**Background**

A builder of packing and palletising lines needs an AC servo motor for hoists and feeders. Its lines run two or three shifts, start and stop all day, and are hosed down. The loads hang, so the motor needs a holding brake, and the line must know its position after a power cut.

The maker is an electric-motor works with machining, winding, press work, heat treatment, balancing, paint and test benches. Its suppliers cover castings, forgings, profiles, sheet metal, mouldings, magnets and catalogue parts.

**Goals**

- 8 kW at 3000 rpm (25.5 Nm) continuously, in air at 40 °C, on a metal machine frame. No fan or coolant supply is available.
- 84 Nm peak for 2 s.
- Hold 50 Nm with the power off; 24 V is available for release.
- Absolute position feedback.
- The cable can be turned by hand from forward to either side.
- The encoder and the cable connection can be changed with the motor on its machine.

**Constraints**

- Volume: 4,000 a year.
- Drive, in its own cabinet: 540 V link, 20 A continuous, 72 A for 2 s.
- Machine face: IEC FF215, with four 14 mm holes on a 215 mm circle for M12, and a 180 j6 spigot 4 mm high.
- Shaft end: 32 k6 × 58 mm, 10 × 8 key, M12 centre thread.
- Shaft load: 1200 N radial at the middle of the shaft end and 300 N axial, pushing inward, for 20,000 hours.
- Cable: one M40 class hybrid plug, up to 46 mm across, for power, brake and signals.
- Room: 220 mm wide, 155 mm above the shaft axis with the plug fitted, and 350 mm behind the flange face with the socket at any angle, plug not counted.
- Mass: 35 kg at most.
- Protection: IP65.

---

## What the hoist asks of the motor

The radial load acts 29 mm in front of the flange face. With bearings centred 22 and 244 mm behind it, the front one carries 1200 × 273 / 222 = 1,480 N and the rear one 280 N. An inward push of 300 N adds to the bearing preload. The 84 Nm peak runs from coils to core, housing, front shield and machine. The brake's torque enters at the rear and takes the same way out.

Without a fan, heat leaves through the flange and the body's surface, so losses must be low and the stator needs close contact with the housing.

## Fitting everything into 350 mm

From the front come seal, front bearing, rotor and stator, brake, rear bearing and encoder. A wall in the rear shield carries the rear bearing and divides the brake room from a connection room that the rear cover opens.

| Choice | Taken | Alternative, and why it loses |
|---|---|---|
| Winding | One coil on each of 12 teeth, heads 15 mm long | Overlapping coils, with heads of about 35 mm, add 40 mm: 317 becomes 357 mm |
| Stator core | Whole rings, needle wound | Separate teeth fill better, but 12 joints must then make one round bore |
| Brake | Before the rear wall | Behind it, a 120 mm brake stands between the cover and the plugs |
| Fixed bearing | Rear | Fixed in front, 222 mm of aluminium against steel shifts the 0.3 mm brake gap by 0.2 mm over 85 K |
| Body | Extruded length between two castings | A cast barrel needs draft along the stator seat, and so more boring |

## Torque from a 100 mm bore

The core is 170 mm outside, 100 mm in the bore and 105 mm long. At 25.5 Nm the gap shear is 25.5 / (2π × 0.05² × 0.105) = 15 kPa, which is moderate for a motor without a fan.

Each tooth has 80 turns of 1.18 mm wire, four coils in parallel per phase. The estimated constant is 1.46 Nm/A, so rated torque takes 17.5 A, or 4.4 A per coil and 4 A/mm². The voltage induced between lines, 267 V at 3000 rpm, lies well under the 380 V that a 540 V link can give. The peak is estimated at 64 A, with saturation.

Eight poles at 3000 rpm give 200 Hz, hence 0.35 mm stator sheet. Total loss is estimated at 390 W, with the case near 105 °C and the winding near 125 °C. That case burns a hand, so a label on top carries the hot-surface sign, and the line must keep the motor out of reach until it has cooled; its builder has yet to be asked whether it can.

The magnets sit in three rows, each turned 5° further to smooth the torque. A 32 g magnet pulls outward with 0.032 × 0.0465 × 314² = 147 N, only 0.13 MPa on its bond. A 0.3 mm glass bandage holds it if the bond ages: 8 × 147 / (2π × 34.5 × 0.3) = 18 MPa, where glass in epoxy bears over 100. The running gap over the bandage is 0.7 mm.

## Holding the stator without a pin

The housing bore is 0.25 mm under the core. Aluminium outgrows steel by 170 × 11.5e-6 × 85 = 0.17 mm at 105 °C, leaving 0.08 mm. Over a wall of about 8.5 mm that is some 3 MPa, good for over 1,000 Nm at a friction of 0.1, against a peak of 84 Nm. Tolerances that take 0.05 mm leave a third.

## Shaft, bearings and brake

The shaft end is set by the machine. At its keyway a 27 mm core sees 16 × 84,000 / (π × 27³) = 22 MPa, and bending at the keyway's inner end, 25 mm from the load, adds 32 × 1200 × 25 / (π × 27³) = 16 MPa. With a notch factor of 3 on both, √(48² + 3 × 66²) = 124 MPa, half of what C45 bears in rotating bending, about 250 MPa.

- **Front, 6209:** (33 / 1.48)³ million turns is about 60,000 h. Life would allow a smaller bearing; the 45 mm journal adds stiffness. It floats against a 250 N wave spring, and an O-ring in its seat stops creep.
- **Rear, 6206:** with 550 N axial the equivalent load is about 1.1 kN, or some 30,000 h. The brake body clamps its outer ring, which stands 0.15 mm out of its seat.
- **Brake:** a bought 60 Nm permanent-magnet unit, engaged without current. Its hub is shrunk on over a key; a shim sets the gap. Four M6 screws at 4 Nm give about 2,000 N of friction under their heads, against 60 / 0.047 = 1,280 N.

## Pieces and processes at 4,000 a year

| Piece | Material | Process, and what it asks |
|---|---|---|
| Housing | aluminium 6063-T6 | extruded: constant section, fits bored afterwards |
| Front and rear shields, rear cover | aluminium A380 | die-cast: draft, even walls, turned fits |
| Stator laminations, 300 | M270-35A | stamped, varnish bonded |
| Rotor laminations, 210 | M400-50A | stamped, varnish bonded |
| Shaft | steel C45 | turned; seal track hardened, seats ground |
| Rotor end plates, bandage rings | aluminium 6061-T6 | turned from tube |
| End caps, slot wedges, ring carrier | PPS-GF40 | moulded; they touch the hot winding |
| Lead duct | PBT-GF30 V0 | moulded; it stands off the winding |
| Star ring, three phase rings | copper | stamped |
| Slot liners, ring insulators | PET film faced with aramid paper | die-cut laminate |

Bearings, seals, magnets, brake, encoder, socket, plugs and screws are bought.

## Leads past a turning brake

Four copper rings behind the winding join the coils. Phase and sensor leads then run under the brake in a closed duct and end in headers that reach through the rear wall. The socket's leads drop through a 22 mm hole, loop round the encoder to take up the swivel, and are plugged in through the open rear. The earth lead has its own screw in the rear shield. The rotor has no leads.

## Keeping water out

O-rings seal both housing joints, the cover and the socket foot. A two-lip seal runs on the 44.9 mm shaft track at 7 m/s. Screws at the joints lie outside the O-rings. The socket's threads are blind.

## Assembly and service

1. Wind the stator, fit rings, duct and headers, and shrink the housing over it.
2. Build the rotor with front bearing, brake, shim, rear bearing and circlip.
3. Slide it in from the rear; fit the rear shield and screw the brake to it.
4. Fit the front shield with seal, spring and O-rings.
5. Fit and align the encoder, then socket, plugs and cover.

With the cover off, the encoder, its screws and every plug can be reached. The largest plug, 17 × 9 mm and 19.2 mm across corners, passes the 20.2 mm bush first.

## Check against the brief

| Target | Verdict |
|---|---|
| 8 kW continuous at 40 °C | to be tested; 17.5 A is within 20 A |
| 84 Nm for 2 s | to be tested; estimated 64 A is within 72 A. For starts and stops all day, the cycle's rms torque must be worked out and kept within 25.5 Nm |
| Hold 50 Nm | to be tested at running temperature; 60 Nm rated, released by 24 V at 25 W |
| Absolute position | met within one turn, missed over several: whole turns are kept through a power cut only by a multi-turn encoder, which must be specified; its size and heat limit have to be checked |
| Cable forward to either side | met: 155° each way; holding friction to be tested |
| Encoder and connection changed in place | met: all is reached from rear and top. Drawing the cover's 45 mm screws takes 299 + 45 = 344 mm of the 350, where 60 mm screws, threaded deeper in the rear shield, would take 359; a new encoder must be aligned to the poles with the brake released, so the load must first be set down or propped |
| Flange, shaft end, plug | met: made to the given sizes; spigot and shaft end, drawn 180.00 and 32.01 mm, lie within j6 and k6 |
| Shaft load, 20,000 h | met for fatigue: about 30,000 h at the rear; grease life near 105 °C isn't shown, and must be worked out with the bearing maker |
| Width 220 mm | met for the motor: 196 mm, not counting a plug turned to the side. That has 110 − 54 = 56 mm beyond the socket's mouth, too little for its cable's bend; the buyer must say whether it counts and, if so, allow more width |
| Height 155 mm | met: 93.2 + 24.5 + 23 = 140.7 mm |
| Length 350 mm | met: 299 mm over the cover, 317 mm with the socket turned fully back |
| Mass 35 kg | met by estimate: 31 kg |
| IP65 | to be tested |
| 4,000 a year | not shown: the processes suit it, but tools and time for 48,000 coils a year have to be worked out; not costed |

Weak spots:

- Plain PET film lasts to about 130 °C, and the winding is put at 125 °C. Slot liners and ring insulators are therefore faced with aramid paper and stand 155 °C, which costs more. Long spells at high standstill torque must be limited by the drive, from the current in each phase: the one winding sensor sits on a single coil and can miss a hotter phase.
- Copper fills about 62% of the coil's section, tight for needle winding; a trial must prove it, or the wire be thinner.
- The front shield's screws enter from the mounting face, so a new shaft seal means taking the motor off.
- A 46 mm plug facing forward clears the label under it by only 0.6 mm; the tolerances must be added up, and the socket's pad raised if they exceed that.
- An outward pull above 250 N beats the wave spring, and the brake gap grows by the rear bearing's play. Loads hang on that brake, so its 50 Nm must also be proved at the wider gap.

The model below still has a single-turn encoder. Its release waits for the multi-turn one and all the tests, sums and answers named above.

design.py (build123d, millimetres) builds the pieces and their assembly, and ends with product, the parts list, where each made piece names the folder of its shop programs. Its other words: bodies: what moves as one, the first standing still; joins: how the copies of a body hold; joints: a tree, each at 0 in the pose drawn; holds_by: the pair that keeps a setting, or hand, or load; flexible: thin and springy; cables: drawn only; order: each copy with the way it comes from, and how far; show: about six seconds of the product at work; stands: false if it is held, hung or bolted down; mounted: what a wall, door or bench holds; in_place: wound, tied or threaded where it sits; carries: the load of its use; yearly: how many are made in a year; spec: the ratings, loads, sizes and flows of such a product; drives: what moves each axis; tools: tool points with their payload. Part 1 of 3:

FILE: design.py
"""Frame 100 permanent-magnet servo motor: 8 kW at 3000 rpm, holding brake, absolute encoder, one hybrid socket.

Round pieces are built about z, which points from the flange to the rear; their y is up.
A name that ends in _AT is a station: a distance behind the flange face.
"""
from math import acos, atan2, copysign, cos, degrees, dist, radians, sin, sqrt, tan

from build123d import *


# Outline of flange and body
FLANGE_W, FLANGE_H, FLANGE_T, FLANGE_R = 196, 190, 12, 14
BODY_W, BODY_H, BOW_R = 193, 188, 500
FLUTE_R, RIDGE_R, SHOULDER_R = 14, 3, 8
AXIS_HEIGHT = FLANGE_H / 2
HOUSING_AT, REAR_AT, END_AT = 23, 186, 295

# Mounting face, IEC 60072 FF215
MOUNT_PCD, MOUNT_D, SPIGOT_D, SPIGOT_H = 215, 14, 180, 4
FACE_D, CORNER_RELIEF = 240, 1
FLUTE = round(MOUNT_PCD / 2 * cos(radians(45))) - FLUTE_R

# Front shield
RECESS_D, RECESS_AT, HUB_D, HUB_FOOT_D, HUB_AT, LIP_D = 168, 7, 90, 110, 1, 46.5
NECK_INSET, CAST_STOCK, FRONT_DRAFT = 0.3, 0.6, 1.5
FRONT_SCREW_PCD, FRONT_SCREW_ANGLE = 202, 58
M8_CLEAR, M8_HEAD_ROOM, FRONT_SCREW_AT = 9, 14, 10.5
FRONT_PILOT_D, FRONT_PILOT_END, FRONT_ROOM_D = 171, 31, 161
BOLT_SEAT_AT, FLANGE_RIM = 9, 2.5
RIM_POCKET_BORE, RIM_WALL, RIM_POCKET_AT, SCREW_BOSS_D = 173.5, 3, 6, 18.5
FRONT_BOSS_D, RIB_COUNT, RIB_T, RIB_END = 94, 8, 3.5, 22
SEAL_D, SEAL_W, SEAL_AT = 62, 7, 3  # DIN 3760, 45 x 62 x 7
SPRING_AT = SEAL_AT + SEAL_W
FRONT_BEARING, FRONT_BEARING_AT = (45, 85, 19), 12.5  # 6209: bore, outside, width
CORD, GROOVE_W, GROOVE_DEPTH = 2, 2.65, 1.5  # O-rings and their grooves
FRONT_GROOVE_AT, PILOT_PLAY = 25.5, 0.04
CREEP_GROOVE_AT, CREEP_GROOVE_DEPTH = 20.5, 1.7  # its O-ring keeps the floating outer ring from creeping in the warm seat
FRONT_DOWEL, REAR_DOWEL, DOWEL_D, DOWEL_CLEAR, DOWEL_L, DOWEL_DEPTH = (92, 17), (-92, 18.5), 4, 4.2, 12, 7  # they clock the shields

# Housing
HOUSING_L = REAR_AT - HOUSING_AT
EXTRUDED_BORE, M8_CORE, M6_CORE, REAR_TAP_DEPTH, REAR_DRILL_DEPTH = 166, 6.8, 5, 18, 21
REAR_PILOT_D, REAR_PILOT_L, REAR_GROOVE_FROM, REAR_PILOT_PLAY = 180, 7, 1.5, 0.07
FRONT_TAP_DEPTH, FRONT_DRILL_DEPTH, PIN_GRIP = 22, 27, 0.02
LIFT_X, LIFT_FROM_END, LIFT_D, LIFT_DEPTH, LIFT_MOUTH_D = 54, 40, 8, 19, 10

# Rear shield: a wall carries the fixed bearing, with the brake room before it and the connection room behind it
REAR_L = END_AT - REAR_AT
REAR_EDGE_R = 1.5
PARTING_AT, REAR_DRAFT = 241, 0.55  # the sides fall away both ways from the die's parting line
CORE_DRAFT = 1.1
PAD_H = 93.2  # behind the parting line the top is milled level for the socket
NOTCH_W, NOTCH_L, NOTCH_DEPTH = 10, 2, 3
REAR_SCREW, REAR_SCREW_SINK, COVER_SCREW, COVER_SCREW_SINK = (84, 52.4), 60, (52.5, 84.5), 34  # each at the floor of a pocket; the cover's screws can be drawn within 350 of the flange face
REAR_BEARING, REAR_BEARING_AT, REAR_LIP_D, REAR_BOSS_D, BOSS_AT = (30, 62, 16), 236, 55, 72, 256  # 6206
NIP = 0.15  # the outer ring, 0.12 narrower at worst, stands this far out of its seat, so that the brake body always clamps it
WALL_RIBS, WALL_RIB_R, WALL_RIB_H, BRAKE_RING_D, WALL_RIM_T = 6, 61, 11, 126, 3.5
SIDE_WEB, TOP_WEB, EAR_WALL, EAR_DRAFT = 5, 7, 2.2, 1.3
EAR_BACK = (0, 0, -REAR_PILOT_D / 2 - EAR_WALL)  # the pockets follow the sealing bores, a wall away
TOP_EAR = [(*COVER_SCREW, 6.6), (30.2, 89.5, 2.1), EAR_BACK, (55.8, 77.9, 3.3)]  # the circles that a cored pocket wraps
SIDE_EAR = [(*REAR_SCREW, 6.8), (77.9, 55.8, 3.3), EAR_BACK, (91.3, 25.2, 2.4)]
LAND_W, LAND_H, LAND_DEPTH, M6_CLEAR = 8.4, 9, 12.5, 6.6  # the lands keep the socket's threads blind toward the sealed room
LAND_CORE, LAND_CORE_D, LAND_CORE_L = (22.8, 83.8), 3.6, 9.5
LEAD_HOLE_D, BUSH_WALL, BUSH_COLLAR, BUSH_L = 22, 0.9, 1.1, 7
EARTH_R, EARTH_ANGLE, SMALL_BOSS_D = 71, -15, 9.6
WINDOW_PLAY, BRAKE_WINDOW = 1, (12, 15)  # ways through the wall for the lead duct and the brake's plug

# Rear cover
COVER_INSET, COVER_T, COVER_WALL, COVER_PILOT_D, COVER_PILOT_L, COVER_GROOVE_FROM = 2, 4, 3, REAR_PILOT_D, 7, 1.5
PRY_DEPTH, M5_CLEAR, M5_SINK_D = 3.5, 5.5, 11.2

# Stator: 12 teeth, each with 80 turns of 1.18 wire; four coils a phase in parallel, in star.
# That gives 1.46 Nm/A, and 267 V between lines at 3000 rpm.
# At 200 Hz the thin sheet loses about 165 W, and the whole motor 390 W at 8 kW: flanged on, at 40 C, the case runs near 105 C and the winding near 125 C.
TEETH, FIRST_TOOTH = 12, 15
STATOR_SHEET, STACK_L, STACK_AT = 0.35, 105, 45.5
STACK_END = STACK_AT + STACK_L
STATOR_COUNT = round(STACK_L / STATOR_SHEET)
STATOR_D, STATOR_BORE = 170, 100
SHRINK = 0.25  # the housing goes on at 150 C; at 105 C it still grips by 0.08, which carries over 1500 Nm
TOOTH_W, SHOE_BACK, SHOE_TIP, SLOT_BOTTOM, SLOT_MOUTH, SLOT_R = 15, 53.5, 1.5, 73.5, 3.5, 0.8
PEG_R, PEG_D, PEG_L, PEGS, KEY_NOTCH_D = 80, 3, 5, 4, 3  # the rim's notches clock the stack in the shrinking jig
LINER_T, LINER_OVER, WEDGE_W = 0.3, 3, 11
CAP_WALL, CAP_H, SADDLE_H, SADDLE_R, CAP_W, CAP_RIM_D, CAP_RIM_T = 1.5, 16, 5, 2, 32, 165, 2.4
COIL_FROM, COIL_TO, WIRE_D, TAIL_R, TAIL_ANGLE = 54, 73, 1.2, 57, 6
BUS_BORE, BUS_D, BUS_T, TAB_W = 134, 148, 1, 5
FOIL_BORE, FOIL_D, FOIL_T = 124, 152, 0.5  # creepage from ring to ring: 4.5 round the outer edge, 5.5 at a tab
CARRIER_AT, CARRIER_BORE, CARRIER_H, CARRIER_T = STACK_END + CAP_H, 106, 8.5, 2
SKIRT_BORE, SKIRT_L, FUNNEL_D, TAB_PLAY = 154.4, 4, 3.6, 0.3
BUS_AT = CARRIER_AT + CARRIER_T
BUS_PITCH = BUS_T + FOIL_T
PHASE_ANGLES = (240, 270, 300)  # where the leads U, V and W leave their rings
SENSOR_TOOTH, SENSOR_R, SENSOR_SIZE = 10, 59, (8, 5, 3)
PHASE_LEAD_D, SENSOR_LEAD_D, BRAKE_LEAD_D, ENCODER_LEAD_D = 3.6, 1.6, 1.8, 4.5

# Lead duct: it stands on the ring carrier, under the brake, and reaches through the rear shield's wall
DUCT_AT, DUCT_END, DUCT_Y, DUCT_WALL, DUCT_DRAFT = 200, 243, -73.5, 1.6, 0.5
POST, POST_D, POST_PEG_L = (13, -78.3), 5, 6
HEADER_H, HEADER_L, HEADER_SEAT, POWER_HEADER_W, SENSOR_HEADER_W = 11, 14, 8, 19, 9
POWER_NOSE, SMALL_NOSE, NOSE_L, POWER_PITCH, SMALL_PITCH = (15.5, 7), (6, 4), 8, 5.7, 2.5
POWER_PLUG, SENSOR_PLUG, BRAKE_PLUG = (17, 9, 10), (8, 6, 10), (8, 6, 20)  # each passes through the socket's bush

# Rotor: 8 poles in three rows, each 5 degrees further on
POLES, ROWS, SKEW, ROTOR_SHEET = 8, 3, 5, 0.5
ROW_L, ROTOR_COUNT = STACK_L / ROWS, round(STACK_L / ROTOR_SHEET)
CORE_FLAT, NIB_H, CORE_BORE = 44, 1, 50
MAGNET_W, MAGNET_L, MAGNET_T, MAGNET_CROWN_R, GLUE = 32, 34.5, 4.95, 40, 0.05
ROTOR_D, BANDAGE_T = 98, 0.3
TIE_R, LIGHTENING_D, TIE_D, TIE_L, TIE_CLEAR = 35, 11, 4, 121, 4.5
PLATE_T, PLATE_L, PLATE_RIM_BORE, PLATE_RIM_D, PLATE_LAND = 4, 7.5, 89, 95.4, 1.5
BAND_RING_L, BAND_RING_LIP, BAND_RING_GRIP = 4, 0.5, 0.08

# Shaft: end to DIN 748, key to DIN 6885 A, centre hole DIN 332 D M12
END_D, END_L, CENTRE_THREAD, CENTRE_DEPTH, CENTRE_CONE_D = 32, 58, 12, 28, 18
KEY_W, KEY_H, KEY_L, KEY_ANGLE = 10, 8, 50, 195
KEYWAY_W, KEYWAY_DEPTH = KEY_W - 0.03, 5  # P9
COLLAR_D, COLLAR_AT = 56, FRONT_BEARING_AT + FRONT_BEARING[2]
TRACK_D, TRACK_END = 44.9, 13  # h11 for the seal, so that the bearing passes over it freely
CORE_SEAT_END, NECK_D = STACK_END + 6, 44
CLIP_AT, CLIP_T, CLIP_GROOVE_D, CLIP_GROOVE_W = REAR_BEARING_AT + REAR_BEARING[2], 1.5, 28.6, 1.6  # DIN 471
STUB_D, STUB_END, STUB_THREAD = 12, 268, 13
RELIEF_L, RELIEF_DEPTH = 2.5, 0.3  # undercuts at shoulders, DIN 509 E
JOURNAL_OVER, HUB_OVER, CORE_OVER = 0.01, 0.02, 0.06  # interference in the bearings, the brake's hub and the core

# Brake and encoder
BRAKE_D, BRAKE_L, BRAKE_BODY_L, BRAKE_BORE, BRAKE_GAP = 120, 46.5, 30, 35, 0.3
SHIM_D, SHIM_T = 42, 0.1  # DIN 988, between hub and inner ring, chosen to leave the gap at 0.3 once the wave spring has taken up the bearing's play
BRAKE_AT = REAR_BEARING_AT - BRAKE_L
ARMATURE_AT = BRAKE_AT - SHIM_T
BRAKE_PCD, BRAKE_PILOT_L, BRAKE_KEY_L, BRAKE_KEY_AT = 94, 3, 32, 209
BRAKE_PLUG_R, BRAKE_PLUG_ANGLE, BRAKE_PLUG_AT = 71, 180, 231.5
ENCODER_D, ENCODER_L, ENCODER_PCD, COUPLING_T, ENCODER_SCREW_AT = 56, 30, 90, 0.3, 274
STAND_OFF = 2  # the coupling's feet hold the encoder clear of the bearing boss
ENCODER_AT = BOSS_AT + STAND_OFF
ENCODER_ANGLES, ENCODER_PLUG_ANGLE = (30, 150, 270), 330
BOARD_AT, PLUG_Z, PLUG_FOOT, PLUG_TOP = 280, 5, 30, 41

# Socket, M40 class hybrid, for a plug up to 46 across: sizes from the middle of its foot, z up, the mouth toward -y
SOCKET_AT, SOCKET_AXIS, MOUTH, SOCKET_BACK = 261, 24.5, 54, 14
BARREL_D, BARREL_BORE, SOCKET_COLLAR_D, SOCKET_NECK_D = 35, 30, 38, 27
FOOT_W, FOOT_L, FOOT_T, FOOT_R, FOOT_SCREW, FOOT_SINK = 56, 31, 5, 6, (22, 9), 2
SPINE_W, ARROW_FROM, ARROW_L, BEAD_W, BEAD_H = 11, 16, 6, 1.6, 0.6
INSERT_FROM, INSERT_L, CAVITY_D, CAVITY_R, CAVITY_STEP = 3, 28, 6.4, 11, 36
CLUSTER_D, CLUSTER_DROP, POWER_PIN_D, SIGNAL_PIN_D = 15, 3, 2.5, 1
CONTACT_END = -MOUTH + INSERT_FROM + INSERT_L + 4

SWIVEL = 155  # each way, on the friction of the socket's own seal

# Adhesive labels, drawn without print: across, along, station of the middle
LABEL_T, WARNING_LABEL, NOTICE_LABEL, TEST_LABEL, RATING_PLATE = 0.1, (48, 28, 38), (33, 63, 174), (26, 26, 81), (30, 75, 62)

LOW = (Align.CENTER, Align.CENTER, Align.MIN)
HIGH = (Align.CENTER, Align.CENTER, Align.MAX)


def polar(r, angle):
    return r * cos(radians(angle)), r * sin(radians(angle))


def corners(x, y):
    return [(x, y), (-x, y), (-x, -y), (x, -y)]


def lean(depth, angle):
    return depth * tan(radians(angle))


MOUNT_HOLES = corners(*polar(MOUNT_PCD / 2, 45))
FRONT_SCREWS = corners(*polar(FRONT_SCREW_PCD / 2, FRONT_SCREW_ANGLE))
REAR_SCREWS = corners(*REAR_SCREW)
LIFT_HOLES = [(-LIFT_X, LIFT_FROM_END), (LIFT_X, HOUSING_L - LIFT_FROM_END)]
BRAKE_SCREWS = corners(*polar(BRAKE_PCD / 2, 45))
COVER_SCREWS = corners(*COVER_SCREW)
EARTH = polar(EARTH_R, EARTH_ANGLE)
ENCODER_SCREWS = [polar(ENCODER_PCD / 2, a) for a in ENCODER_ANGLES]
FOOT_SCREWS = corners(*FOOT_SCREW)
TIE_RODS = [polar(TIE_R, 90 * k) for k in range(4)]
TOOTH_PITCH = 360 / TEETH
TOOTH_ANGLES = [FIRST_TOOTH + TOOTH_PITCH * k for k in range(TEETH)]
CAVITIES = [polar(CAVITY_R, 90 + CAVITY_STEP * k) for k in range(-2, 3)]
SIGNAL_PINS = [(x, y - CLUSTER_DROP) for x, y in [polar(5.4, 30 * k) for k in range(12)] + [polar(2.4, 90 + 72 * k) for k in range(5)]]


def outline(points, plane=Plane.XY):
    """A closed outline through points; a third number rounds that corner."""
    with BuildSketch(plane) as sketch:
        with BuildLine():
            Polyline([p[:2] for p in points], close=True)
        make_face()
        for x, y, r in (p for p in points if len(p) == 3):
            fillet(sketch.vertices().sort_by_distance((x, y, 0))[0], r)
    return sketch.sketch


def section(points):
    """Half a section, (radius, z), to be revolved about z."""
    return outline(points, Plane.XZ)


def mirrored(points):
    """Both halves of an outline that is symmetric about x."""
    return points + [(p[0], -p[1], *p[2:]) for p in reversed(points) if p[1]]


def bowed_square(width, height):
    """Flat above and below, bowed at the sides."""
    x, y = width / 2 - BOW_R + sqrt(BOW_R**2 - height**2 / 4), height / 2
    with BuildSketch() as sketch:
        with BuildLine():
            for side in (1, -1):
                ThreePointArc((side * x, -y), (side * width / 2, 0), (side * x, y))
                Line((-x, side * y), (x, side * y))
        make_face()
    return sketch.sketch


def body_outline(inset=0.0):
    """The body's section, with a flute behind each mounting hole."""
    flute = FLUTE - inset
    with BuildSketch() as sketch:
        add(bowed_square(BODY_W - 2 * inset, BODY_H - 2 * inset))
        with Locations(corners(flute + FLUTE, flute + FLUTE)):
            RectangleRounded(2 * FLUTE, 2 * FLUTE, FLUTE_R + inset, mode=Mode.SUBTRACT)
        fillet([v for v in sketch.vertices() if abs(v.Y) > BODY_H / 2 - inset - 1], RIDGE_R)
        fillet([v for v in sketch.vertices() if abs(v.X) > BODY_W / 2 - SHOULDER_R], SHOULDER_R)
    return sketch.sketch


def flange_outline():
    with BuildSketch() as sketch:
        add(bowed_square(FLANGE_W, FLANGE_H))
        fillet(sketch.vertices(), FLANGE_R)
    return sketch.sketch


def round_about(circles):
    """The outline of a band round circles (x, y, radius) that are listed anticlockwise; one with a negative radius presses on it from outside."""
    pairs = list(zip(circles, circles[1:] + circles[:1]))
    normals = [degrees(atan2(b[1] - a[1], b[0] - a[0]) - acos((a[2] - b[2]) / dist(a[:2], b[:2]))) for a, b in pairs]
    rim = lambda circle, angle: Vector(circle[:2]) + polar(circle[2], angle)
    with BuildSketch() as sketch:
        with BuildLine():
            for (a, b), before, normal in zip(pairs, normals[-1:] + normals, normals):
                ThreePointArc(rim(a, before), rim(a, before + (normal - before) % copysign(360, a[2]) / 2), rim(a, normal))
                Line(rim(a, normal), rim(b, normal))
        make_face()
    return sketch.sketch


def in_four_corners(circles):
    """The same circles in each quarter, still anticlockwise."""
    return [[(sx * x, sy * y, r) for x, y, r in circles][::sx * sy] for sx, sy in corners(1, 1)]


def ring_groove(d, start):
    """An O-ring groove in a pilot of diameter d."""
    r = d / 2 - GROOVE_DEPTH
    return section([(r, start), (r + 3, start), (r + 3, start + GROOVE_W), (r, start + GROOVE_W)])


def drilled(d, depth, angle=140):
    """The section of a blind hole that enters at z = 0 and runs toward +z."""
    return section([(0, 0), (d / 2, 0), (d / 2, depth), (0, depth + d / 2 / tan(radians(angle / 2)))])


def blind_hole(drill, depth, thread=0, thread_depth=0):
    """A drilled hole toward +z, with its thread drawn at the major diameter."""
    with BuildPart() as hole:
        revolve(drilled(drill, depth), Axis.Z)
        if thread:
            Cylinder(thread / 2, thread_depth, align=LOW)
    return hole.part


# ---------------------------------------------------------------- shields, housing and cover

# Turned contours, (radius, z)
FRONT_FACE = [(FACE_D / 2 + 1, 0), (SPIGOT_D / 2, 0), (SPIGOT_D / 2, 0.8 - SPIGOT_H), (SPIGOT_D / 2 - 0.8, -SPIGOT_H), (RECESS_D / 2 - 2, -SPIGOT_H)]
FRONT_PILOT_R = (FRONT_PILOT_D - PILOT_PLAY) / 2
FRONT_PILOT = [(FACE_D / 2, HOUSING_AT), (FRONT_PILOT_R, HOUSING_AT), (FRONT_PILOT_R, FRONT_PILOT_END - 1), (FRONT_PILOT_R - 0.6, FRONT_PILOT_END), (FRONT_BEARING[1] / 2 - 2, FRONT_PILOT_END)]
FRONT_SEAT_R = FRONT_BEARING[1] / 2 + 0.01  # H7: the bearing floats
FRONT_BORES = [(FRONT_SEAT_R + 0.8, FRONT_PILOT_END), (FRONT_SEAT_R, FRONT_PILOT_END - 0.8), (FRONT_SEAT_R, SPRING_AT), (SEAL_D / 2 + 0.4, SPRING_AT),
               (SEAL_D / 2, SPRING_AT - 1), (SEAL_D / 2, SEAL_AT), (LIP_D / 2, SEAL_AT), (LIP_D / 2, 0)]
CREEP_GROOVE_R = FRONT_SEAT_R + CREEP_GROOVE_DEPTH
LIP_CHAMFER = [(LIP_D / 2 + 2.5, HUB_AT - 0.5), (LIP_D / 2, HUB_AT + 1)]


def front_shield_casting():
    s, recess, room = CAST_STOCK, RECESS_D / 2, FRONT_ROOM_D / 2
    with BuildPart() as casting:
        extrude(Pos(0, 0, FLANGE_T) * flange_outline(), -FLANGE_T - s, taper=FRONT_DRAFT)
        revolve(section([(FACE_D / 2 - 0.2, -2 * s), (FLANGE_W, -2 * s), (FLANGE_W, CORNER_RELIEF), (FACE_D / 2, CORNER_RELIEF)]), Axis.Z, mode=Mode.SUBTRACT)
        extrude(Pos(0, 0, FLANGE_T) * body_outline(NECK_INSET), HOUSING_AT - FLANGE_T + s, taper=FRONT_DRAFT)
        # Spigot in front, pilot behind
        revolve(section([(0, -SPIGOT_H - s), (SPIGOT_D / 2 + s - 0.2, -SPIGOT_H - s), (SPIGOT_D / 2 + s, 0), (0, 0)]), Axis.Z)
        revolve(section([(0, HOUSING_AT), (FRONT_PILOT_R + s + 0.2, HOUSING_AT), (FRONT_PILOT_R + s - 0.1, FRONT_PILOT_END + s), (0, FRONT_PILOT_END + s)]), Axis.Z)
        # Room for the coil heads, and ribs from the bearing boss to the rim
        revolve(section([(FRONT_BOSS_D / 2, FRONT_PILOT_END + 1), (FRONT_BOSS_D / 2 + 0.9, RECESS_AT - 1.2, 1.2), (HUB_FOOT_D / 2 + 3, FLANGE_T, 3),
                         (room, FLANGE_T, 2), (room + 0.9, FRONT_PILOT_END + 1)]), Axis.Z, mode=Mode.SUBTRACT)
        with BuildSketch(Plane.XY.offset(HUB_AT + 3)):
            with PolarLocations((FRONT_BOSS_D / 2 + room) / 2, RIB_COUNT):
                Rectangle(room - FRONT_BOSS_D / 2 + 4, RIB_T + 1)
        extrude(amount=RIB_END - HUB_AT - 3, taper=2.5)
        # Dished recess round the hub
        revolve(section([(0, -SPIGOT_H - 1), (recess + 0.1, -SPIGOT_H - 1), (recess - 1.5, RECESS_AT, 2), (HUB_FOOT_D / 2, RECESS_AT, 6), (HUB_D / 2, HUB_AT, 3), (0, HUB_AT)]), Axis.Z, mode=Mode.SUBTRACT)
        # The rim is cored out between the screw bosses
        with BuildSketch(Plane.XY.offset(HOUSING_AT + s)):
            add(body_outline(RIM_WALL))
            Circle(RIM_POCKET_BORE / 2, mode=Mode.SUBTRACT)
            for x, y in FRONT_SCREWS:
                with PolarLocations(FRONT_SCREW_PCD / 2, 1, degrees(atan2(y, x))):
                    Circle(SCREW_BOSS_D / 2, mode=Mode.SUBTRACT)
                    Rectangle(2 * SCREW_BOSS_D, RIM_WALL, mode=Mode.SUBTRACT)
            with Locations(FRONT_DOWEL):
                Rectangle(SCREW_BOSS_D, DOWEL_D + 2.5, mode=Mode.SUBTRACT)
        extrude(amount=RIM_POCKET_AT - HOUSING_AT - s, taper=2.3, mode=Mode.SUBTRACT)
        # Sunk seats for the mounting screws
        with BuildSketch(Plane.XY.offset(FLANGE_T)):
            with Locations(corners(FLUTE + FLUTE, FLUTE + FLUTE)):
                RectangleRounded(2 * FLUTE, 2 * FLUTE, FLUTE_R)
            add(offset(flange_outline(), -FLANGE_RIM, mode=Mode.PRIVATE), mode=Mode.INTERSECT)
        extrude(amount=BOLT_SEAT_AT - FLANGE_T, taper=6, mode=Mode.SUBTRACT)
        # Cored leads for the mounting holes and the screws
        with Locations([(x, y, -s) for x, y in MOUNT_HOLES]):
            Cone(MOUNT_D / 2 - 0.3, MOUNT_D / 2 - 1, FLANGE_T + s, align=LOW, mode=Mode.SUBTRACT)
        with Locations([(x, y, -s) for x, y in FRONT_SCREWS]):
            Cone(M8_HEAD_ROOM / 2 - 0.3, M8_HEAD_ROOM / 2 - 0.9, FRONT_SCREW_AT, align=LOW, mode=Mode.SUBTRACT)
        with Locations([(x, y, HOUSING_AT + s) for x, y in FRONT_SCREWS]):
            Cone(M8_CLEAR / 2 - 0.9, M8_CLEAR / 2 - 0.3, HOUSING_AT - FLANGE_T, align=HIGH, mode=Mode.SUBTRACT)
        # Cored seats for bearing and seal
        revolve(section([(0, FRONT_PILOT_END + 1), (FRONT_SEAT_R - 0.3, FRONT_PILOT_END + 1), (FRONT_SEAT_R - 1, SPRING_AT + 0.4, 0.6), (SEAL_D / 2 - 0.3, SPRING_AT + 0.4),
                         (SEAL_D / 2 - 0.8, SEAL_AT + s, 1), (LIP_D / 2 - 0.4, SEAL_AT + s), (LIP_D / 2 - 0.8, 0), (0, 0)]), Axis.Z, mode=Mode.SUBTRACT)
    return casting.part


def make_front_shield():
    with BuildPart() as shield:
        add(front_shield_casting())
        revolve(section(FRONT_FACE + [(FRONT_FACE[-1][0], -2 * SPIGOT_H), (FRONT_FACE[0][0], -2 * SPIGOT_H)]), Axis.Z, mode=Mode.SUBTRACT)
        revolve(section(FRONT_PILOT + [(FRONT_PILOT[-1][0], STACK_AT), (FRONT_PILOT[0][0], STACK_AT)]), Axis.Z, mode=Mode.SUBTRACT)
        revolve(ring_groove(FRONT_PILOT_D, FRONT_GROOVE_AT), Axis.Z, mode=Mode.SUBTRACT)
        revolve(section(FRONT_BORES + [(0, 0), (0, FRONT_PILOT_END)]), Axis.Z, mode=Mode.SUBTRACT)
        with Locations((0, 0, CREEP_GROOVE_AT)):
            Cylinder(CREEP_GROOVE_R, GROOVE_W, align=LOW, mode=Mode.SUBTRACT)
        revolve(section(LIP_CHAMFER + [(0, LIP_CHAMFER[1][1]), (0, LIP_CHAMFER[0][1])]), Axis.Z, mode=Mode.SUBTRACT)
        with Locations(MOUNT_HOLES):
            Cylinder(MOUNT_D / 2, FLANGE_T, align=LOW, mode=Mode.SUBTRACT)
        with Locations(Plane.XY.rotated((180, 0, 0))), Locations(FRONT_SCREWS):
            CounterBoreHole(M8_CLEAR / 2, M8_HEAD_ROOM / 2, FRONT_SCREW_AT)
        with Locations(Location((*FRONT_DOWEL, HOUSING_AT), (180, 0, 0))):
            add(blind_hole(DOWEL_CLEAR, DOWEL_DEPTH), mode=Mode.SUBTRACT)
    return shield.part


STATOR_SEAT_R, REAR_PILOT_R = STATOR_D / 2 - SHRINK / 2, (REAR_PILOT_D - REAR_PILOT_PLAY) / 2
REGISTER_L, SEAT_L = FRONT_PILOT_END - HOUSING_AT + 0.5, STACK_END - HOUSING_AT
HOUSING_BORES = [(FRONT_PILOT_D / 2 + 0.6, 0), (FRONT_PILOT_D / 2, 1.5), (FRONT_PILOT_D / 2, REGISTER_L), (STATOR_SEAT_R, REGISTER_L + 1.5),
                 (STATOR_SEAT_R, SEAT_L - RELIEF_L), (STATOR_SEAT_R + 0.4, SEAT_L - 1), (STATOR_SEAT_R + 0.4, SEAT_L), (EXTRUDED_BORE / 2 - 1, SEAT_L)]
HOUSING_PILOT = [(FACE_D / 2, HOUSING_L), (REAR_PILOT_R, HOUSING_L), (REAR_PILOT_R, HOUSING_L + REAR_PILOT_L - 1), (REAR_PILOT_R - 0.6, HOUSING_L + REAR_PILOT_L)]


def make_housing():
    with BuildPart() as housing:
        with BuildSketch():
            add(body_outline())
            Circle(EXTRUDED_BORE / 2, mode=Mode.SUBTRACT)
        extrude(amount=HOUSING_L + REAR_PILOT_L)
        revolve(section(HOUSING_BORES + [(HOUSING_BORES[-1][0], 0)]), Axis.Z, mode=Mode.SUBTRACT)
        revolve(section(HOUSING_PILOT + [(FACE_D / 2, HOUSING_L + REAR_PILOT_L)]), Axis.Z, mode=Mode.SUBTRACT)
        revolve(ring_groove(REAR_PILOT_D, HOUSING_L + REAR_GROOVE_FROM), Axis.Z, mode=Mode.SUBTRACT)
        # Blind M8 for the front shield, short of the lifting threads, and M6 for the rear shield; a dowel hole in each joint face
        with Locations(FRONT_SCREWS):
            add(blind_hole(M8_CORE, FRONT_DRILL_DEPTH, 8, FRONT_TAP_DEPTH), mode=Mode.SUBTRACT)
        with Locations([Location((x, y, HOUSING_L), (180, 0, 0)) for x, y in REAR_SCREWS]):
            add(blind_hole(M6_CORE, REAR_DRILL_DEPTH, 6, REAR_TAP_DEPTH), mode=Mode.SUBTRACT)
        with Locations(Location((*FRONT_DOWEL, 0)), Location((*REAR_DOWEL, HOUSING_L), (180, 0, 0))):
            add(blind_hole(DOWEL_D - PIN_GRIP, DOWEL_DEPTH), mode=Mode.SUBTRACT)
        # M8 for two lifting eyes
        with Locations([Location((x, BODY_H / 2, z), (90, 0, 0)) for x, z in LIFT_HOLES]):
            add(blind_hole(M8_CORE, LIFT_DEPTH, LIFT_D, LIFT_DEPTH - 4), mode=Mode.SUBTRACT)
            Cone(LIFT_MOUTH_D / 2, 0, LIFT_MOUTH_D / 2, align=LOW, mode=Mode.SUBTRACT)
    return housing.part


# In the rear shield z counts from its joint face; the back of its wall lies in the parting plane
WALL_Z, PARTING_Z, BOSS_Z, SOCKET_Z = (station - REAR_AT for station in (REAR_BEARING_AT + NIP, PARTING_AT, BOSS_AT, SOCKET_AT))
LIP_Z = CLIP_AT - REAR_AT
REGISTER = [(REAR_PILOT_D / 2 + 0.6, 0), (REAR_PILOT_D / 2, 1.5), (REAR_PILOT_D / 2, REAR_PILOT_L + 0.5), (REAR_PILOT_D / 2 - 1.5, REAR_PILOT_L + 2)]
REAR_BORES = [(BRAKE_D / 2 + 0.5, WALL_Z - BRAKE_PILOT_L), (BRAKE_D / 2, WALL_Z - BRAKE_PILOT_L + 0.5), (BRAKE_D / 2, WALL_Z), (REAR_BEARING[1] / 2 + 0.6, WALL_Z), (REAR_BEARING[1] / 2, WALL_Z + 0.6),
              (REAR_BEARING[1] / 2, LIP_Z), (REAR_LIP_D / 2, LIP_Z), (REAR_LIP_D / 2, BOSS_Z + 1)]
COVER_SEAT = [(COVER_PILOT_D / 2 + 0.6, REAR_L), (COVER_PILOT_D / 2, REAR_L - 1.5), (COVER_PILOT_D / 2, REAR_L - COVER_PILOT_L - 0.5), (COVER_PILOT_D / 2 - 1.5, REAR_L - COVER_PILOT_L - 2)]
BOSSES_R = EARTH_R + SMALL_BOSS_D / 2 + 1  # the bosses within it are faced
M3_HOLE, M4_HOLE, M5_HOLE = (2.5, 9, 3, 7), (3.3, 9.5, 4, 8.2), (4.2, 13, 5, 10.5)  # drill, its depth, thread, its depth
DUCT_L = DUCT_END - DUCT_AT
DUCT_W, DUCT_H = POWER_HEADER_W + SENSOR_HEADER_W + 3 * DUCT_WALL, HEADER_H + 2 * DUCT_WALL


def rear_shield_casting():
    s, ring_from, rim = CAST_STOCK, WALL_Z - BRAKE_PILOT_L, PARTING_Z - WALL_RIM_T
    brake_room, lead_room = REAR_PILOT_D / 2 - 0.3, COVER_PILOT_D / 2 - 0.3
    parting = Pos(0, 0, PARTING_Z) * body_outline()
    with BuildPart() as casting:
        extrude(parting, REAR_L - PARTING_Z + s, taper=REAR_DRAFT)
        fillet(casting.faces().sort_by(Axis.Z)[-1].edges(), REAR_EDGE_R)
        extrude(parting, -PARTING_Z - s, taper=REAR_DRAFT)
        # Brake room, with the brake's pilot and the bearing's seat
        revolve(section([(0, -1), (brake_room, -1), (brake_room - lean(rim, CORE_DRAFT), rim, 1), (BRAKE_RING_D / 2 + 0.4, rim, 1), (BRAKE_RING_D / 2, ring_from, 1),
                         (BRAKE_D / 2 - 0.3, ring_from), (BRAKE_D / 2 - 0.7, WALL_Z - s, 0.8), (REAR_BEARING[1] / 2 - 0.3, WALL_Z - s), (REAR_BEARING[1] / 2 - 1, LIP_Z - s, 1),
                         (REAR_LIP_D / 2 - 0.3, LIP_Z - s), (REAR_LIP_D / 2 - 0.8, BOSS_Z + 1), (0, BOSS_Z + 1)]), Axis.Z, mode=Mode.SUBTRACT)
        # Connection room, round the bearing boss
        revolve(section([(0, REAR_L + 1), (lead_room, REAR_L + 1), (lead_room - lean(REAR_L - PARTING_Z, CORE_DRAFT), PARTING_Z, 1), (REAR_BOSS_D / 2 + 0.7, PARTING_Z, 2),
                         (REAR_BOSS_D / 2, BOSS_Z + s), (0, BOSS_Z + s)]), Axis.Z, mode=Mode.SUBTRACT)
        # Ribs on the wall; bosses for encoder and earth; lands under the socket's screws
        with BuildSketch(Plane.XY.offset(PARTING_Z - 1)):
            with PolarLocations((REAR_BOSS_D / 2 + WALL_RIB_R - 3) / 2, WALL_RIBS, ENCODER_ANGLES[0]):
                Rectangle(WALL_RIB_R - REAR_BOSS_D / 2 + 3, RIB_T + 1)
        extrude(amount=WALL_RIB_H + 1, taper=2.5)
        with BuildSketch(Plane.XY.offset(PARTING_Z - 1)):
            with Locations(*ENCODER_SCREWS, EARTH):
                Circle(SMALL_BOSS_D / 2)
        extrude(amount=BOSS_Z + s - PARTING_Z + 1, taper=1.5)
        with BuildSketch(Plane.XY.offset(PARTING_Z - 1)):
            with Locations([(side * FOOT_SCREW[0], PAD_H - LAND_DEPTH + LAND_H / 2) for side in (1, -1)]):
                RectangleRounded(LAND_W, LAND_H, 1.5)
        extrude(amount=SOCKET_Z + FOOT_SCREW[1] + 5 - PARTING_Z, taper=CORE_DRAFT)
        # A pin cores out each land's root, where it meets wall and ear
        with Locations([(side * LAND_CORE[0], LAND_CORE[1], rim - 1) for side in (1, -1)]):
            Cone(LAND_CORE_D / 2, LAND_CORE_D / 2 - lean(LAND_CORE_L + 1, 2), LAND_CORE_L + 1, align=LOW, mode=Mode.SUBTRACT)
        # Windows for the lead duct and the brake's plug, wider toward the side that they come from
        with BuildSketch(Plane.XY.offset(PARTING_Z)):
            with Locations((0, DUCT_Y)):
                RectangleRounded(DUCT_W + 2 * WINDOW_PLAY, DUCT_H + 2 * WINDOW_PLAY, 3)
            with Locations(polar(BRAKE_PLUG_R, BRAKE_PLUG_ANGLE)):
                RectangleRounded(*BRAKE_WINDOW, 3)
        extrude(amount=-WALL_RIM_T - 0.2, taper=-6, mode=Mode.SUBTRACT)
        # The eight ears are cored out from both ends, down to a web for a screw: the shield's at the sides, the cover's above and below
        for ear, sink, web in ((TOP_EAR, COVER_SCREW_SINK, TOP_WEB), (SIDE_EAR, REAR_SCREW_SINK, SIDE_WEB)):
            for pocket in map(round_about, in_four_corners(ear)):
                extrude(Pos(0, 0, -s) * pocket, REAR_L - sink - web + s, dir=(0, 0, 1), taper=EAR_DRAFT, mode=Mode.SUBTRACT)
                extrude(Pos(0, 0, REAR_L + s) * pocket, sink + s, dir=(0, 0, -1), taper=EAR_DRAFT, mode=Mode.SUBTRACT)
        # Pry notches at the joint
        with BuildSketch(Plane.XY.offset(-s)):
            with Locations((BODY_W / 2, 0), (-BODY_W / 2, 0)):
                Rectangle(2 * NOTCH_DEPTH, NOTCH_W)
        extrude(amount=NOTCH_L + s, taper=6, mode=Mode.SUBTRACT)
    return casting.part


def make_rear_shield():
    with BuildPart() as shield:
        add(rear_shield_casting())
        Cylinder(FACE_D / 2, 1, align=HIGH, mode=Mode.SUBTRACT)
        revolve(section(REGISTER + [(0, REGISTER[-1][1]), (0, 0)]), Axis.Z, mode=Mode.SUBTRACT)
        revolve(section(REAR_BORES + [(0, REAR_BORES[-1][1]), (0, REAR_BORES[0][1])]), Axis.Z, mode=Mode.SUBTRACT)
        revolve(section([(FACE_D / 2, REAR_L + 1), (FACE_D / 2, REAR_L)] + COVER_SEAT + [(BOSSES_R, COVER_SEAT[-1][1]), (BOSSES_R, BOSS_Z), (0, BOSS_Z), (0, REAR_L + 1)]), Axis.Z, mode=Mode.SUBTRACT)
        # Level pad for the socket, and the way for the leads
        with Locations((0, PAD_H, PARTING_Z + 1)):
            Box(BODY_W, 2, REAR_L, align=(Align.CENTER, Align.MIN, Align.MIN), mode=Mode.SUBTRACT)
        with Locations(Location((0, PAD_H, SOCKET_Z), (90, 0, 0))):
            Cylinder(LEAD_HOLE_D / 2, 12, align=LOW, mode=Mode.SUBTRACT)
            with Locations(FOOT_SCREWS):
                add(blind_hole(*M4_HOLE), mode=Mode.SUBTRACT)
        with Locations([(x, y, REAR_L) for x, y in REAR_SCREWS]):
            Cylinder(M6_CLEAR / 2, REAR_SCREW_SINK + SIDE_WEB, align=HIGH, mode=Mode.SUBTRACT)
        with Locations([(x, y, REAR_L) for x, y in COVER_SCREWS]):
            Cylinder(M5_HOLE[2] / 2, COVER_SCREW_SINK + TOP_WEB, align=HIGH, mode=Mode.SUBTRACT)
        with Locations([(x, y, WALL_Z) for x, y in BRAKE_SCREWS]):
            Cylinder(M6_CLEAR / 2, PARTING_Z - WALL_Z, align=LOW, mode=Mode.SUBTRACT)
        for places, hole in ((ENCODER_SCREWS, M3_HOLE), ([EARTH], M5_HOLE)):
            with Locations([Location((x, y, BOSS_Z), (180, 0, 0)) for x, y in places]):
                add(blind_hole(*hole), mode=Mode.SUBTRACT)
        with Locations(REAR_DOWEL):
            add(blind_hole(DOWEL_CLEAR, DOWEL_DEPTH), mode=Mode.SUBTRACT)
    return shield.part


# In the cover z counts from the face that it sits on
COVER_PILOT_R, COVER_EDGE = (COVER_PILOT_D - 0.1) / 2, BODY_W / 2 - COVER_INSET
COVER_PILOT = [(FACE_D / 2, 0), (COVER_PILOT_R, 0), (COVER_PILOT_R, 1 - COVER_PILOT_L), (COVER_PILOT_R - 0.6, -COVER_PILOT_L), (COVER_PILOT_R - 7, -COVER_PILOT_L)]
COVER_GROOVE_Z = -COVER_GROOVE_FROM - GROOVE_W


def rear_cover_casting():
    s, inside, floor = CAST_STOCK, COVER_PILOT_R - 4, COVER_T - COVER_WALL
    with BuildPart() as casting:
        extrude(Pos(0, 0, -s) * body_outline(COVER_INSET), COVER_T + s, taper=3)
        fillet(casting.faces().sort_by(Axis.Z)[-1].edges(), 1)
        revolve(section([(0, -s), (COVER_PILOT_R + s + 0.2, -s), (COVER_PILOT_R + s - 0.2, -COVER_PILOT_L - s), (0, -COVER_PILOT_L - s)]), Axis.Z)
        revolve(section([(0, -COVER_PILOT_L - s), (inside, -COVER_PILOT_L - s), (inside - 0.7, floor, 1.5), (0, floor)]), Axis.Z, mode=Mode.SUBTRACT)
        # Pry notches, to lever it off against the drag of its O-ring
        with BuildSketch(Plane.XY.offset(-s)):
            with Locations((COVER_EDGE, 0), (-COVER_EDGE, 0)):
                Rectangle(2 * PRY_DEPTH, NOTCH_W + 0.5)
        extrude(amount=NOTCH_L + s, taper=6, mode=Mode.SUBTRACT)
    return casting.part


def make_rear_cover():
    with BuildPart() as cover:
        add(rear_cover_casting())
        revolve(section(COVER_PILOT + [(COVER_PILOT[-1][0], -COVER_PILOT_L - 1), (COVER_PILOT[0][0], -COVER_PILOT_L - 1)]), Axis.Z, mode=Mode.SUBTRACT)
        revolve(ring_groove(COVER_PILOT_D, COVER_GROOVE_Z), Axis.Z, mode=Mode.SUBTRACT)
        with Locations([(x, y, COVER_T) for x, y in COVER_SCREWS]):
            CounterSinkHole(M5_CLEAR / 2, M5_SINK_D / 2, counter_sink_angle=90)
    return cover.part


# ---------------------------------------------------------------- stator

def slot_point(x, y):
    """A point beside the tooth on the x axis, turned so that its slot lies on the x axis."""
    v = Vector(x, -y).rotate(Axis.Z, TOOTH_PITCH / 2)
    return v.X, v.Y


SHOE_CORNER = (sqrt((STATOR_BORE / 2 + SHOE_TIP) ** 2 - SLOT_MOUTH**2 / 4), SLOT_MOUTH / 2)
SLOT_CORNERS = [slot_point(SHOE_BACK, TOOTH_W / 2), slot_point(SLOT_BOTTOM, TOOTH_W / 2), (SLOT_BOTTOM / cos(radians(TOOTH_PITCH / 2)), 0)]
SLOT = mirrored([(STATOR_BORE / 2 - 2, SLOT_MOUTH / 2), SHOE_CORNER, *[(*p, SLOT_R) for p in SLOT_CORNERS]])


def make_stator_lamination():
    with BuildPart() as lamination:
        with BuildSketch():
            Circle(STATOR_D / 2)
            Circle(STATOR_BORE / 2, mode=Mode.SUBTRACT)
            with PolarLocations(0, TEETH, FIRST_TOOTH - TOOTH_PITCH / 2):
                add(outline(SLOT), mode=Mode.SUBTRACT)
            with PolarLocations(PEG_R, TEETH, FIRST_TOOTH):
                Circle(PEG_D / 2, mode=Mode.SUBTRACT)
            with PolarLocations(STATOR_D / 2, TEETH, FIRST_TOOTH):
                Circle(KEY_NOTCH_D / 2, mode=Mode.SUBTRACT)
        extrude(amount=STATOR_SHEET)
    return lamination.part


LINER_L = STACK_L + 2 * LINER_OVER
LINER_PATH = mirrored([SHOE_CORNER, *SLOT_CORNERS])


def make_slot_liner():
    with BuildPart() as liner:
        with BuildSketch(Plane.XY.offset(-LINER_OVER)):
            with BuildLine():
                FilletPolyline(LINER_PATH, radius=SLOT_R)
                offset(amount=LINER_T, side=Side.RIGHT)
            make_face()
        extrude(amount=LINER_L)
    return liner.part


SHOE_SLOPE = (SLOT_CORNERS[0][0] - SHOE_CORNER[0]) / (SLOT_CORNERS[0][1] - SHOE_CORNER[1])
WEDGE_R, WEDGE_EDGE = SHOE_CORNER[0] + LINER_T * sqrt(1 + SHOE_SLOPE**2), SHOE_SLOPE * (WEDGE_W - SLOT_MOUTH) / 2


def make_slot_wedge():
    """Closes the slot's mouth under two coils, and laps the liner by 4 on each shoe; it lies along x, with z toward the coils."""
    coil = lambda y: (y, COIL_FROM / cos(radians(TOOTH_PITCH / 2)) - lean(y, TOOTH_PITCH / 2) - WEDGE_R)
    half = [(SLOT_MOUTH / 2, 0), (WEDGE_W / 2, WEDGE_EDGE), coil(WEDGE_W / 2 - 0.05), coil(SLOT_MOUTH / 2 + 0.5)]
    with BuildPart() as wedge:
        extrude(outline(half + [(-y, z) for y, z in reversed(half)], Plane.YZ), LINER_L / 2, both=True)
    return wedge.part


def tooth_cap():
    """On the end of the tooth on the x axis: a saddle for the coil between two flanges."""
    half = TOOTH_W / 2
    with BuildPart() as cap:
        saddle = outline([(-half, 0), (half, 0), (half - 0.05, SADDLE_H, SADDLE_R), (0.05 - half, SADDLE_H, SADDLE_R)], Plane.YZ.offset(SHOE_BACK - 0.5))
        extrude(saddle, SLOT_BOTTOM - SHOE_BACK + 1, dir=(1, 0, 0))
        shoe = mirrored([(SHOE_BACK, half), (SHOE_BACK - 2.4, half + 2.9), (SHOE_BACK - 3.5, half + 2), (SHOE_BACK - 1.8, half - 1)])
        extrude(outline(shoe), CAP_H, dir=(0, 0, 1), taper=0.6)
        with BuildSketch():
            with Locations((SLOT_BOTTOM + 0.9, 0)):
                RectangleRounded(1.8, CAP_W, 0.5)
        extrude(amount=CAP_H, taper=0.6)
        with BuildSketch():
            with Locations(((SHOE_BACK + SLOT_BOTTOM) / 2, 0)):
                RectangleRounded(SLOT_BOTTOM - SHOE_BACK, TOOTH_W - 2 * CAP_WALL - 0.4, 1)
        extrude(amount=SADDLE_H - CAP_WALL, taper=3, mode=Mode.SUBTRACT)
    return cap.part


def make_end_cap():
    """One moulding for each end of the stack: twelve tooth caps on a rim, with tapered pegs that enter the yoke."""
    with BuildPart() as cap:
        with BuildSketch():
            Circle(CAP_RIM_D / 2)
            RegularPolygon(SLOT_BOTTOM + 0.7, TEETH, major_radius=False, mode=Mode.SUBTRACT)
        extrude(amount=CAP_RIM_T)
        with PolarLocations(0, TEETH, FIRST_TOOTH):
            add(tooth_cap())
        with PolarLocations(PEG_R, PEGS, FIRST_TOOTH):
            Cone(PEG_D / 2 - 0.5, PEG_D / 2 - 0.03, PEG_L, align=HIGH)
    return cap.part


def coil_build(x):
    """How thick the winding lies on the tooth at x; a lane for the needle stays free between two coils."""
    return lean(x, TOOTH_PITCH / 2) - SLOT_MOUTH / 2 - TOOTH_W / 2 - LINER_T


TAILS = [polar(TAIL_R, side * TAIL_ANGLE) for side in (1, -1)]


def make_coil():
    """Round the tooth on the x axis, z from the front of the stack; start and finish rise to the connection rings."""
    width, length, build = TOOTH_W + 2 * LINER_T, STACK_L + 2 * SADDLE_H, coil_build(COIL_TO)
    outer_end = Plane((COIL_TO, 0, STACK_L / 2), x_dir=(0, 1, 0), z_dir=(-1, 0, 0))
    with BuildPart() as coil:
        with BuildSketch(outer_end):
            RectangleRounded(width + 2 * build, length + 2 * build, SADDLE_R + build)
        extrude(amount=COIL_TO - COIL_FROM, taper=TOOTH_PITCH / 2)
        with BuildSketch(outer_end):
            RectangleRounded(width, length, SADDLE_R)
        extrude(amount=COIL_TO - COIL_FROM, mode=Mode.SUBTRACT)
        with Locations([(x, y, STACK_L + SADDLE_H + 1) for x, y in TAILS]):
            Cylinder(WIRE_D / 2, BUS_AT + 4 * BUS_PITCH - STACK_END - SADDLE_H, align=LOW)
    return coil.part


# Tabs of the connection rings: angle, radius of the hole, its diameter
TAIL_HOLE_D = WIRE_D + 0.2
STAR_TABS = [(a - TAIL_ANGLE, TAIL_R, TAIL_HOLE_D) for a in TOOTH_ANGLES]
PHASE_TABS = [(a + TAIL_ANGLE, TAIL_R, TAIL_HOLE_D) for a in TOOTH_ANGLES[::3]] + [(0, TAIL_R, 2.8)]
SENSOR_ANGLE, POSTS = TOOTH_ANGLES[SENSOR_TOOTH], [(side * POST[0], POST[1]) for side in (1, -1)]

COMB_R, CARRIER_WALL_R, SKIRT_R = FOIL_BORE / 2 - 0.2, FOIL_D / 2 + 0.3, SKIRT_BORE / 2
CARRIER_R = SKIRT_R + 1.9
CARRIER = [(CARRIER_BORE / 2, 0), (SKIRT_R - 0.1, 0), (SKIRT_R + 0.3, -SKIRT_L), (CARRIER_R - 0.1, -SKIRT_L), (CARRIER_R, 0), (CARRIER_R - 0.05, CARRIER_T),
           (CARRIER_WALL_R + CARRIER_T, CARRIER_T), (CARRIER_WALL_R + CARRIER_T - 0.1, CARRIER_H), (CARRIER_WALL_R + 0.2, CARRIER_H), (CARRIER_WALL_R, CARRIER_T),
           (COMB_R, CARRIER_T), (COMB_R - 0.2, CARRIER_H), (COMB_R - CARRIER_T + 0.2, CARRIER_H), (COMB_R - CARRIER_T, CARRIER_T), (CARRIER_BORE / 2 + 0.1, CARRIER_T)]


def funnels():
    """They gather the coils' tails and hold each under the hole in its tab."""
    with BuildPart() as cones:
        with Locations([polar(TAIL_R, a + side * TAIL_ANGLE) for a in TOOTH_ANGLES for side in (1, -1)]):
            Cone(FUNNEL_D / 2, TAIL_HOLE_D / 2, CARRIER_T, align=LOW)
    return cones.part

def make_ring_carrier():
    """A trough over the rear end cap for the four connection rings; a notch at its own height takes each tab, which centres and clocks its ring."""
    with BuildPart() as carrier:
        revolve(section(CARRIER), Axis.Z)
        levels = [(0, STAR_TABS)] + [(angle, PHASE_TABS) for angle in PHASE_ANGLES]
        for level, (turn, tabs) in enumerate(levels):
            with BuildSketch(Plane.XY.offset(CARRIER_T + level * BUS_PITCH)):
                for angle, _, _ in tabs:
                    with PolarLocations(COMB_R - CARRIER_T / 2, 1, turn + angle):
                        Rectangle(2 * CARRIER_T, TAB_W + TAB_PLAY)
            extrude(amount=CARRIER_H, taper=-1.5, mode=Mode.SUBTRACT)
        add(funnels(), mode=Mode.SUBTRACT)
        # Three keys drop between the end cap's flanges
        with BuildSketch():
            with PolarLocations(SKIRT_R - 0.2, 3):
                Rectangle(2, 6.8)
        extrude(amount=-3, taper=3)
        # A chimney takes the sensor's leads past the live tabs; two bosses take the lead duct
        chimney = Location(polar(TAIL_R, SENSOR_ANGLE), SENSOR_ANGLE)
        with BuildSketch():
            with Locations(chimney):
                SlotOverall(7.4, 5)
            with Locations(POSTS):
                Circle(PEG_D / 2 + CAP_WALL)
        extrude(amount=CARRIER_H, taper=0.7)
        with BuildSketch():
            with Locations(chimney):
                SlotOverall(4.2, 2.2)
        extrude(amount=CARRIER_H, taper=-0.7, mode=Mode.SUBTRACT)
        with Locations([(x, y, CARRIER_H) for x, y in POSTS]):
            Cone(PEG_D / 2 - 0.1, PEG_D / 2 + 0.02, POST_PEG_L + 0.5, align=HIGH, mode=Mode.SUBTRACT)
    return carrier.part


def connection_ring(tabs):
    with BuildPart() as ring:
        with BuildSketch():
            Circle(BUS_D / 2)
            Circle(BUS_BORE / 2, mode=Mode.SUBTRACT)
            for angle, r, d in tabs:
                with PolarLocations(0, 1, angle):
                    SlotCenterPoint(((r + BUS_BORE / 2 + 2) / 2, 0), (r, 0), TAB_W)
                with Locations(polar(r, angle)):
                    Circle(d / 2, mode=Mode.SUBTRACT)
        extrude(amount=BUS_T)
    return ring.part


def make_star_ring():
    return connection_ring(STAR_TABS)


def make_phase_ring():
    return connection_ring(PHASE_TABS)


def make_ring_insulator():
    with BuildPart() as foil:
        with BuildSketch():
            Circle(FOIL_D / 2)
            Circle(FOIL_BORE / 2, mode=Mode.SUBTRACT)
        extrude(amount=FOIL_T)
    return foil.part


def make_winding_sensor():
    """The element in its double insulating sleeve."""
    with BuildPart() as sensor:
        Box(*SENSOR_SIZE, align=LOW)
        fillet(sensor.edges().filter_by(Axis.X).group_by(Axis.Z)[-1], 1)
    return sensor.part


# In the lead duct z counts from the underside of its floor, and y from its middle
POWER_X, SENSOR_X = -(SENSOR_HEADER_W + DUCT_WALL) / 2, (POWER_HEADER_W + DUCT_WALL) / 2
POWER_POLES, SENSOR_POLES = [POWER_X + POWER_PITCH * k for k in (-1, 0, 1)], [SENSOR_X + SMALL_PITCH * k / 2 for k in (-1, 1)]
POST_L, HEADER_AT = DUCT_AT - CARRIER_AT - CARRIER_H, DUCT_END - HEADER_SEAT


def make_lead_duct():
    """Two closed ways, for the phases and for the sensor, keep the leads from the brake's armature and end in the seats of their headers."""
    grown, posts = 2 * lean(DUCT_L, DUCT_DRAFT), [(x, y - DUCT_Y) for x, y in POSTS]
    with BuildPart() as duct:
        with BuildSketch():
            RectangleRounded(DUCT_W + grown, DUCT_H + grown, 2)
        extrude(amount=DUCT_L, taper=DUCT_DRAFT)
        for x, width in ((POWER_X, POWER_HEADER_W), (SENSOR_X, SENSOR_HEADER_W)):
            with BuildSketch(Plane.XY.offset(DUCT_L)):
                with Locations((x, 0)):
                    RectangleRounded(width + 0.3, HEADER_H + 0.3, 0.8)
            extrude(amount=-HEADER_SEAT, taper=0.8, mode=Mode.SUBTRACT)
            with BuildSketch(Plane.XY.offset(DUCT_L - HEADER_SEAT)):
                with Locations((x, 0)):
                    RectangleRounded(width - 1, HEADER_H - 1, 1)
            extrude(amount=HEADER_SEAT + CARRIER_T - DUCT_L, taper=DUCT_DRAFT + 0.1, mode=Mode.SUBTRACT)
        with Locations([(x, 0) for x in POWER_POLES]):
            Cylinder(PHASE_LEAD_D / 2 + 0.3, CARRIER_T, align=LOW, mode=Mode.SUBTRACT)
        with BuildSketch():
            with Locations((SENSOR_X, 0)):
                SlotCenterToCenter(SMALL_PITCH, SENSOR_LEAD_D + 0.8)
        extrude(amount=CARRIER_T, mode=Mode.SUBTRACT)
        # Two posts with a web between them, and their pegs
        with BuildSketch():
            with Locations(posts):
                Circle(POST_D / 2 - 0.1)
            with Locations((0, posts[0][1])):
                Rectangle(2 * POST[0], 2.4)
        extrude(amount=-POST_L, taper=DUCT_DRAFT + 0.1)
        with Locations([(x, y, -POST_L) for x, y in posts]):
            Cone(PEG_D / 2 - 0.4, PEG_D / 2, POST_PEG_L, align=HIGH)
    return duct.part


def keyed_nose(size, key, grip=0.0):
    """The part of a plug that enters its socket, toward -z; a rib at x = key lets it into that one only, and one way round."""
    with BuildPart() as nose:
        with BuildSketch():
            Rectangle(size[0] + grip, size[1] + grip)
            with Locations((key, size[1] / 2)):
                Rectangle(1.5, 1.6)
        extrude(amount=-NOSE_L)
    return nose.part


def header(width, nose, key):
    with BuildPart() as socket:
        with BuildSketch():
            RectangleRounded(width, HEADER_H, 0.8)
        extrude(amount=HEADER_L)
        add(Pos(0, 0, HEADER_L) * keyed_nose(nose, key), mode=Mode.SUBTRACT)
    return socket.part


def wire_plug(size, nose, key):
    with BuildPart() as plug:
        with BuildSketch():
            RectangleRounded(*size[:2], 1)
        extrude(amount=size[2])
        add(keyed_nose(nose, key, 0.04))
    return plug.part


POWER_KEY, SENSOR_KEY, BRAKE_PLUG_KEY = 4, 1.5, -1.5


def make_power_header():
    return header(POWER_HEADER_W, POWER_NOSE, POWER_KEY)


def make_sensor_header():
    return header(SENSOR_HEADER_W, SMALL_NOSE, SENSOR_KEY)


def make_power_plug():
    return wire_plug(POWER_PLUG, POWER_NOSE, POWER_KEY)


def make_sensor_plug():
    return wire_plug(SENSOR_PLUG, SMALL_NOSE, SENSOR_KEY)


def make_brake_plug():
    return wire_plug(BRAKE_PLUG, SMALL_NOSE, BRAKE_PLUG_KEY)


# ---------------------------------------------------------------- rotor

POLE_SIDE = [(CORE_FLAT + NIB_H, -MAGNET_W / 2 - 0.1), (CORE_FLAT, -MAGNET_W / 2 - 0.1), (CORE_FLAT, MAGNET_W / 2 + 0.1), (CORE_FLAT + NIB_H, MAGNET_W / 2 + 0.1)]
CORE_OUTLINE = [tuple(Vector(p).rotate(Axis.Z, 360 / POLES * k))[:2] for k in range(POLES) for p in POLE_SIDE]


def make_rotor_lamination():
    """A flat for each magnet, with a nib between them."""
    with BuildPart() as lamination:
        with BuildSketch():
            add(outline(CORE_OUTLINE))
            Circle(CORE_BORE / 2, mode=Mode.SUBTRACT)
            with PolarLocations(TIE_R, POLES):
                Circle(LIGHTENING_D / 2, mode=Mode.SUBTRACT)
        extrude(amount=ROTOR_SHEET)
    return lamination.part


def make_magnet():
    """Its crown is tighter than the rotor, so that the field falls off like a sine."""
    with BuildPart() as magnet:
        with BuildSketch():
            Rectangle(MAGNET_T + 1, MAGNET_W, align=(Align.MIN, Align.CENTER))
            with Locations(Location((MAGNET_T - MAGNET_CROWN_R, 0), 180)):
                Circle(MAGNET_CROWN_R, mode=Mode.INTERSECT)
        extrude(amount=MAGNET_L)
    return magnet.part


# In end plate and bandage ring z counts outward from the end of the stack
BAND_SEAT_R = PLATE_RIM_D / 2 + BANDAGE_T
PLATE_OUTSIDE = [(BAND_SEAT_R - 0.3, PLATE_L), (BAND_SEAT_R + BAND_RING_GRIP / 2, PLATE_L - 0.4), (BAND_SEAT_R + BAND_RING_GRIP / 2, PLATE_L - PLATE_LAND), (PLATE_RIM_D / 2, PLATE_L - PLATE_LAND - 0.6),
                 (PLATE_RIM_D / 2, 3.4), (ROTOR_D / 2, 1), (ROTOR_D / 2, 0)]
PLATE_INSIDE = [(PLATE_RIM_BORE / 2, PLATE_L), (PLATE_RIM_BORE / 2 - 1, PLATE_T), (CORE_BORE / 2 + 0.65, PLATE_T), (CORE_BORE / 2 + 0.05, PLATE_T - 0.6), (CORE_BORE / 2 + 0.05, 0.5), (CORE_BORE / 2 + 0.55, 0)]
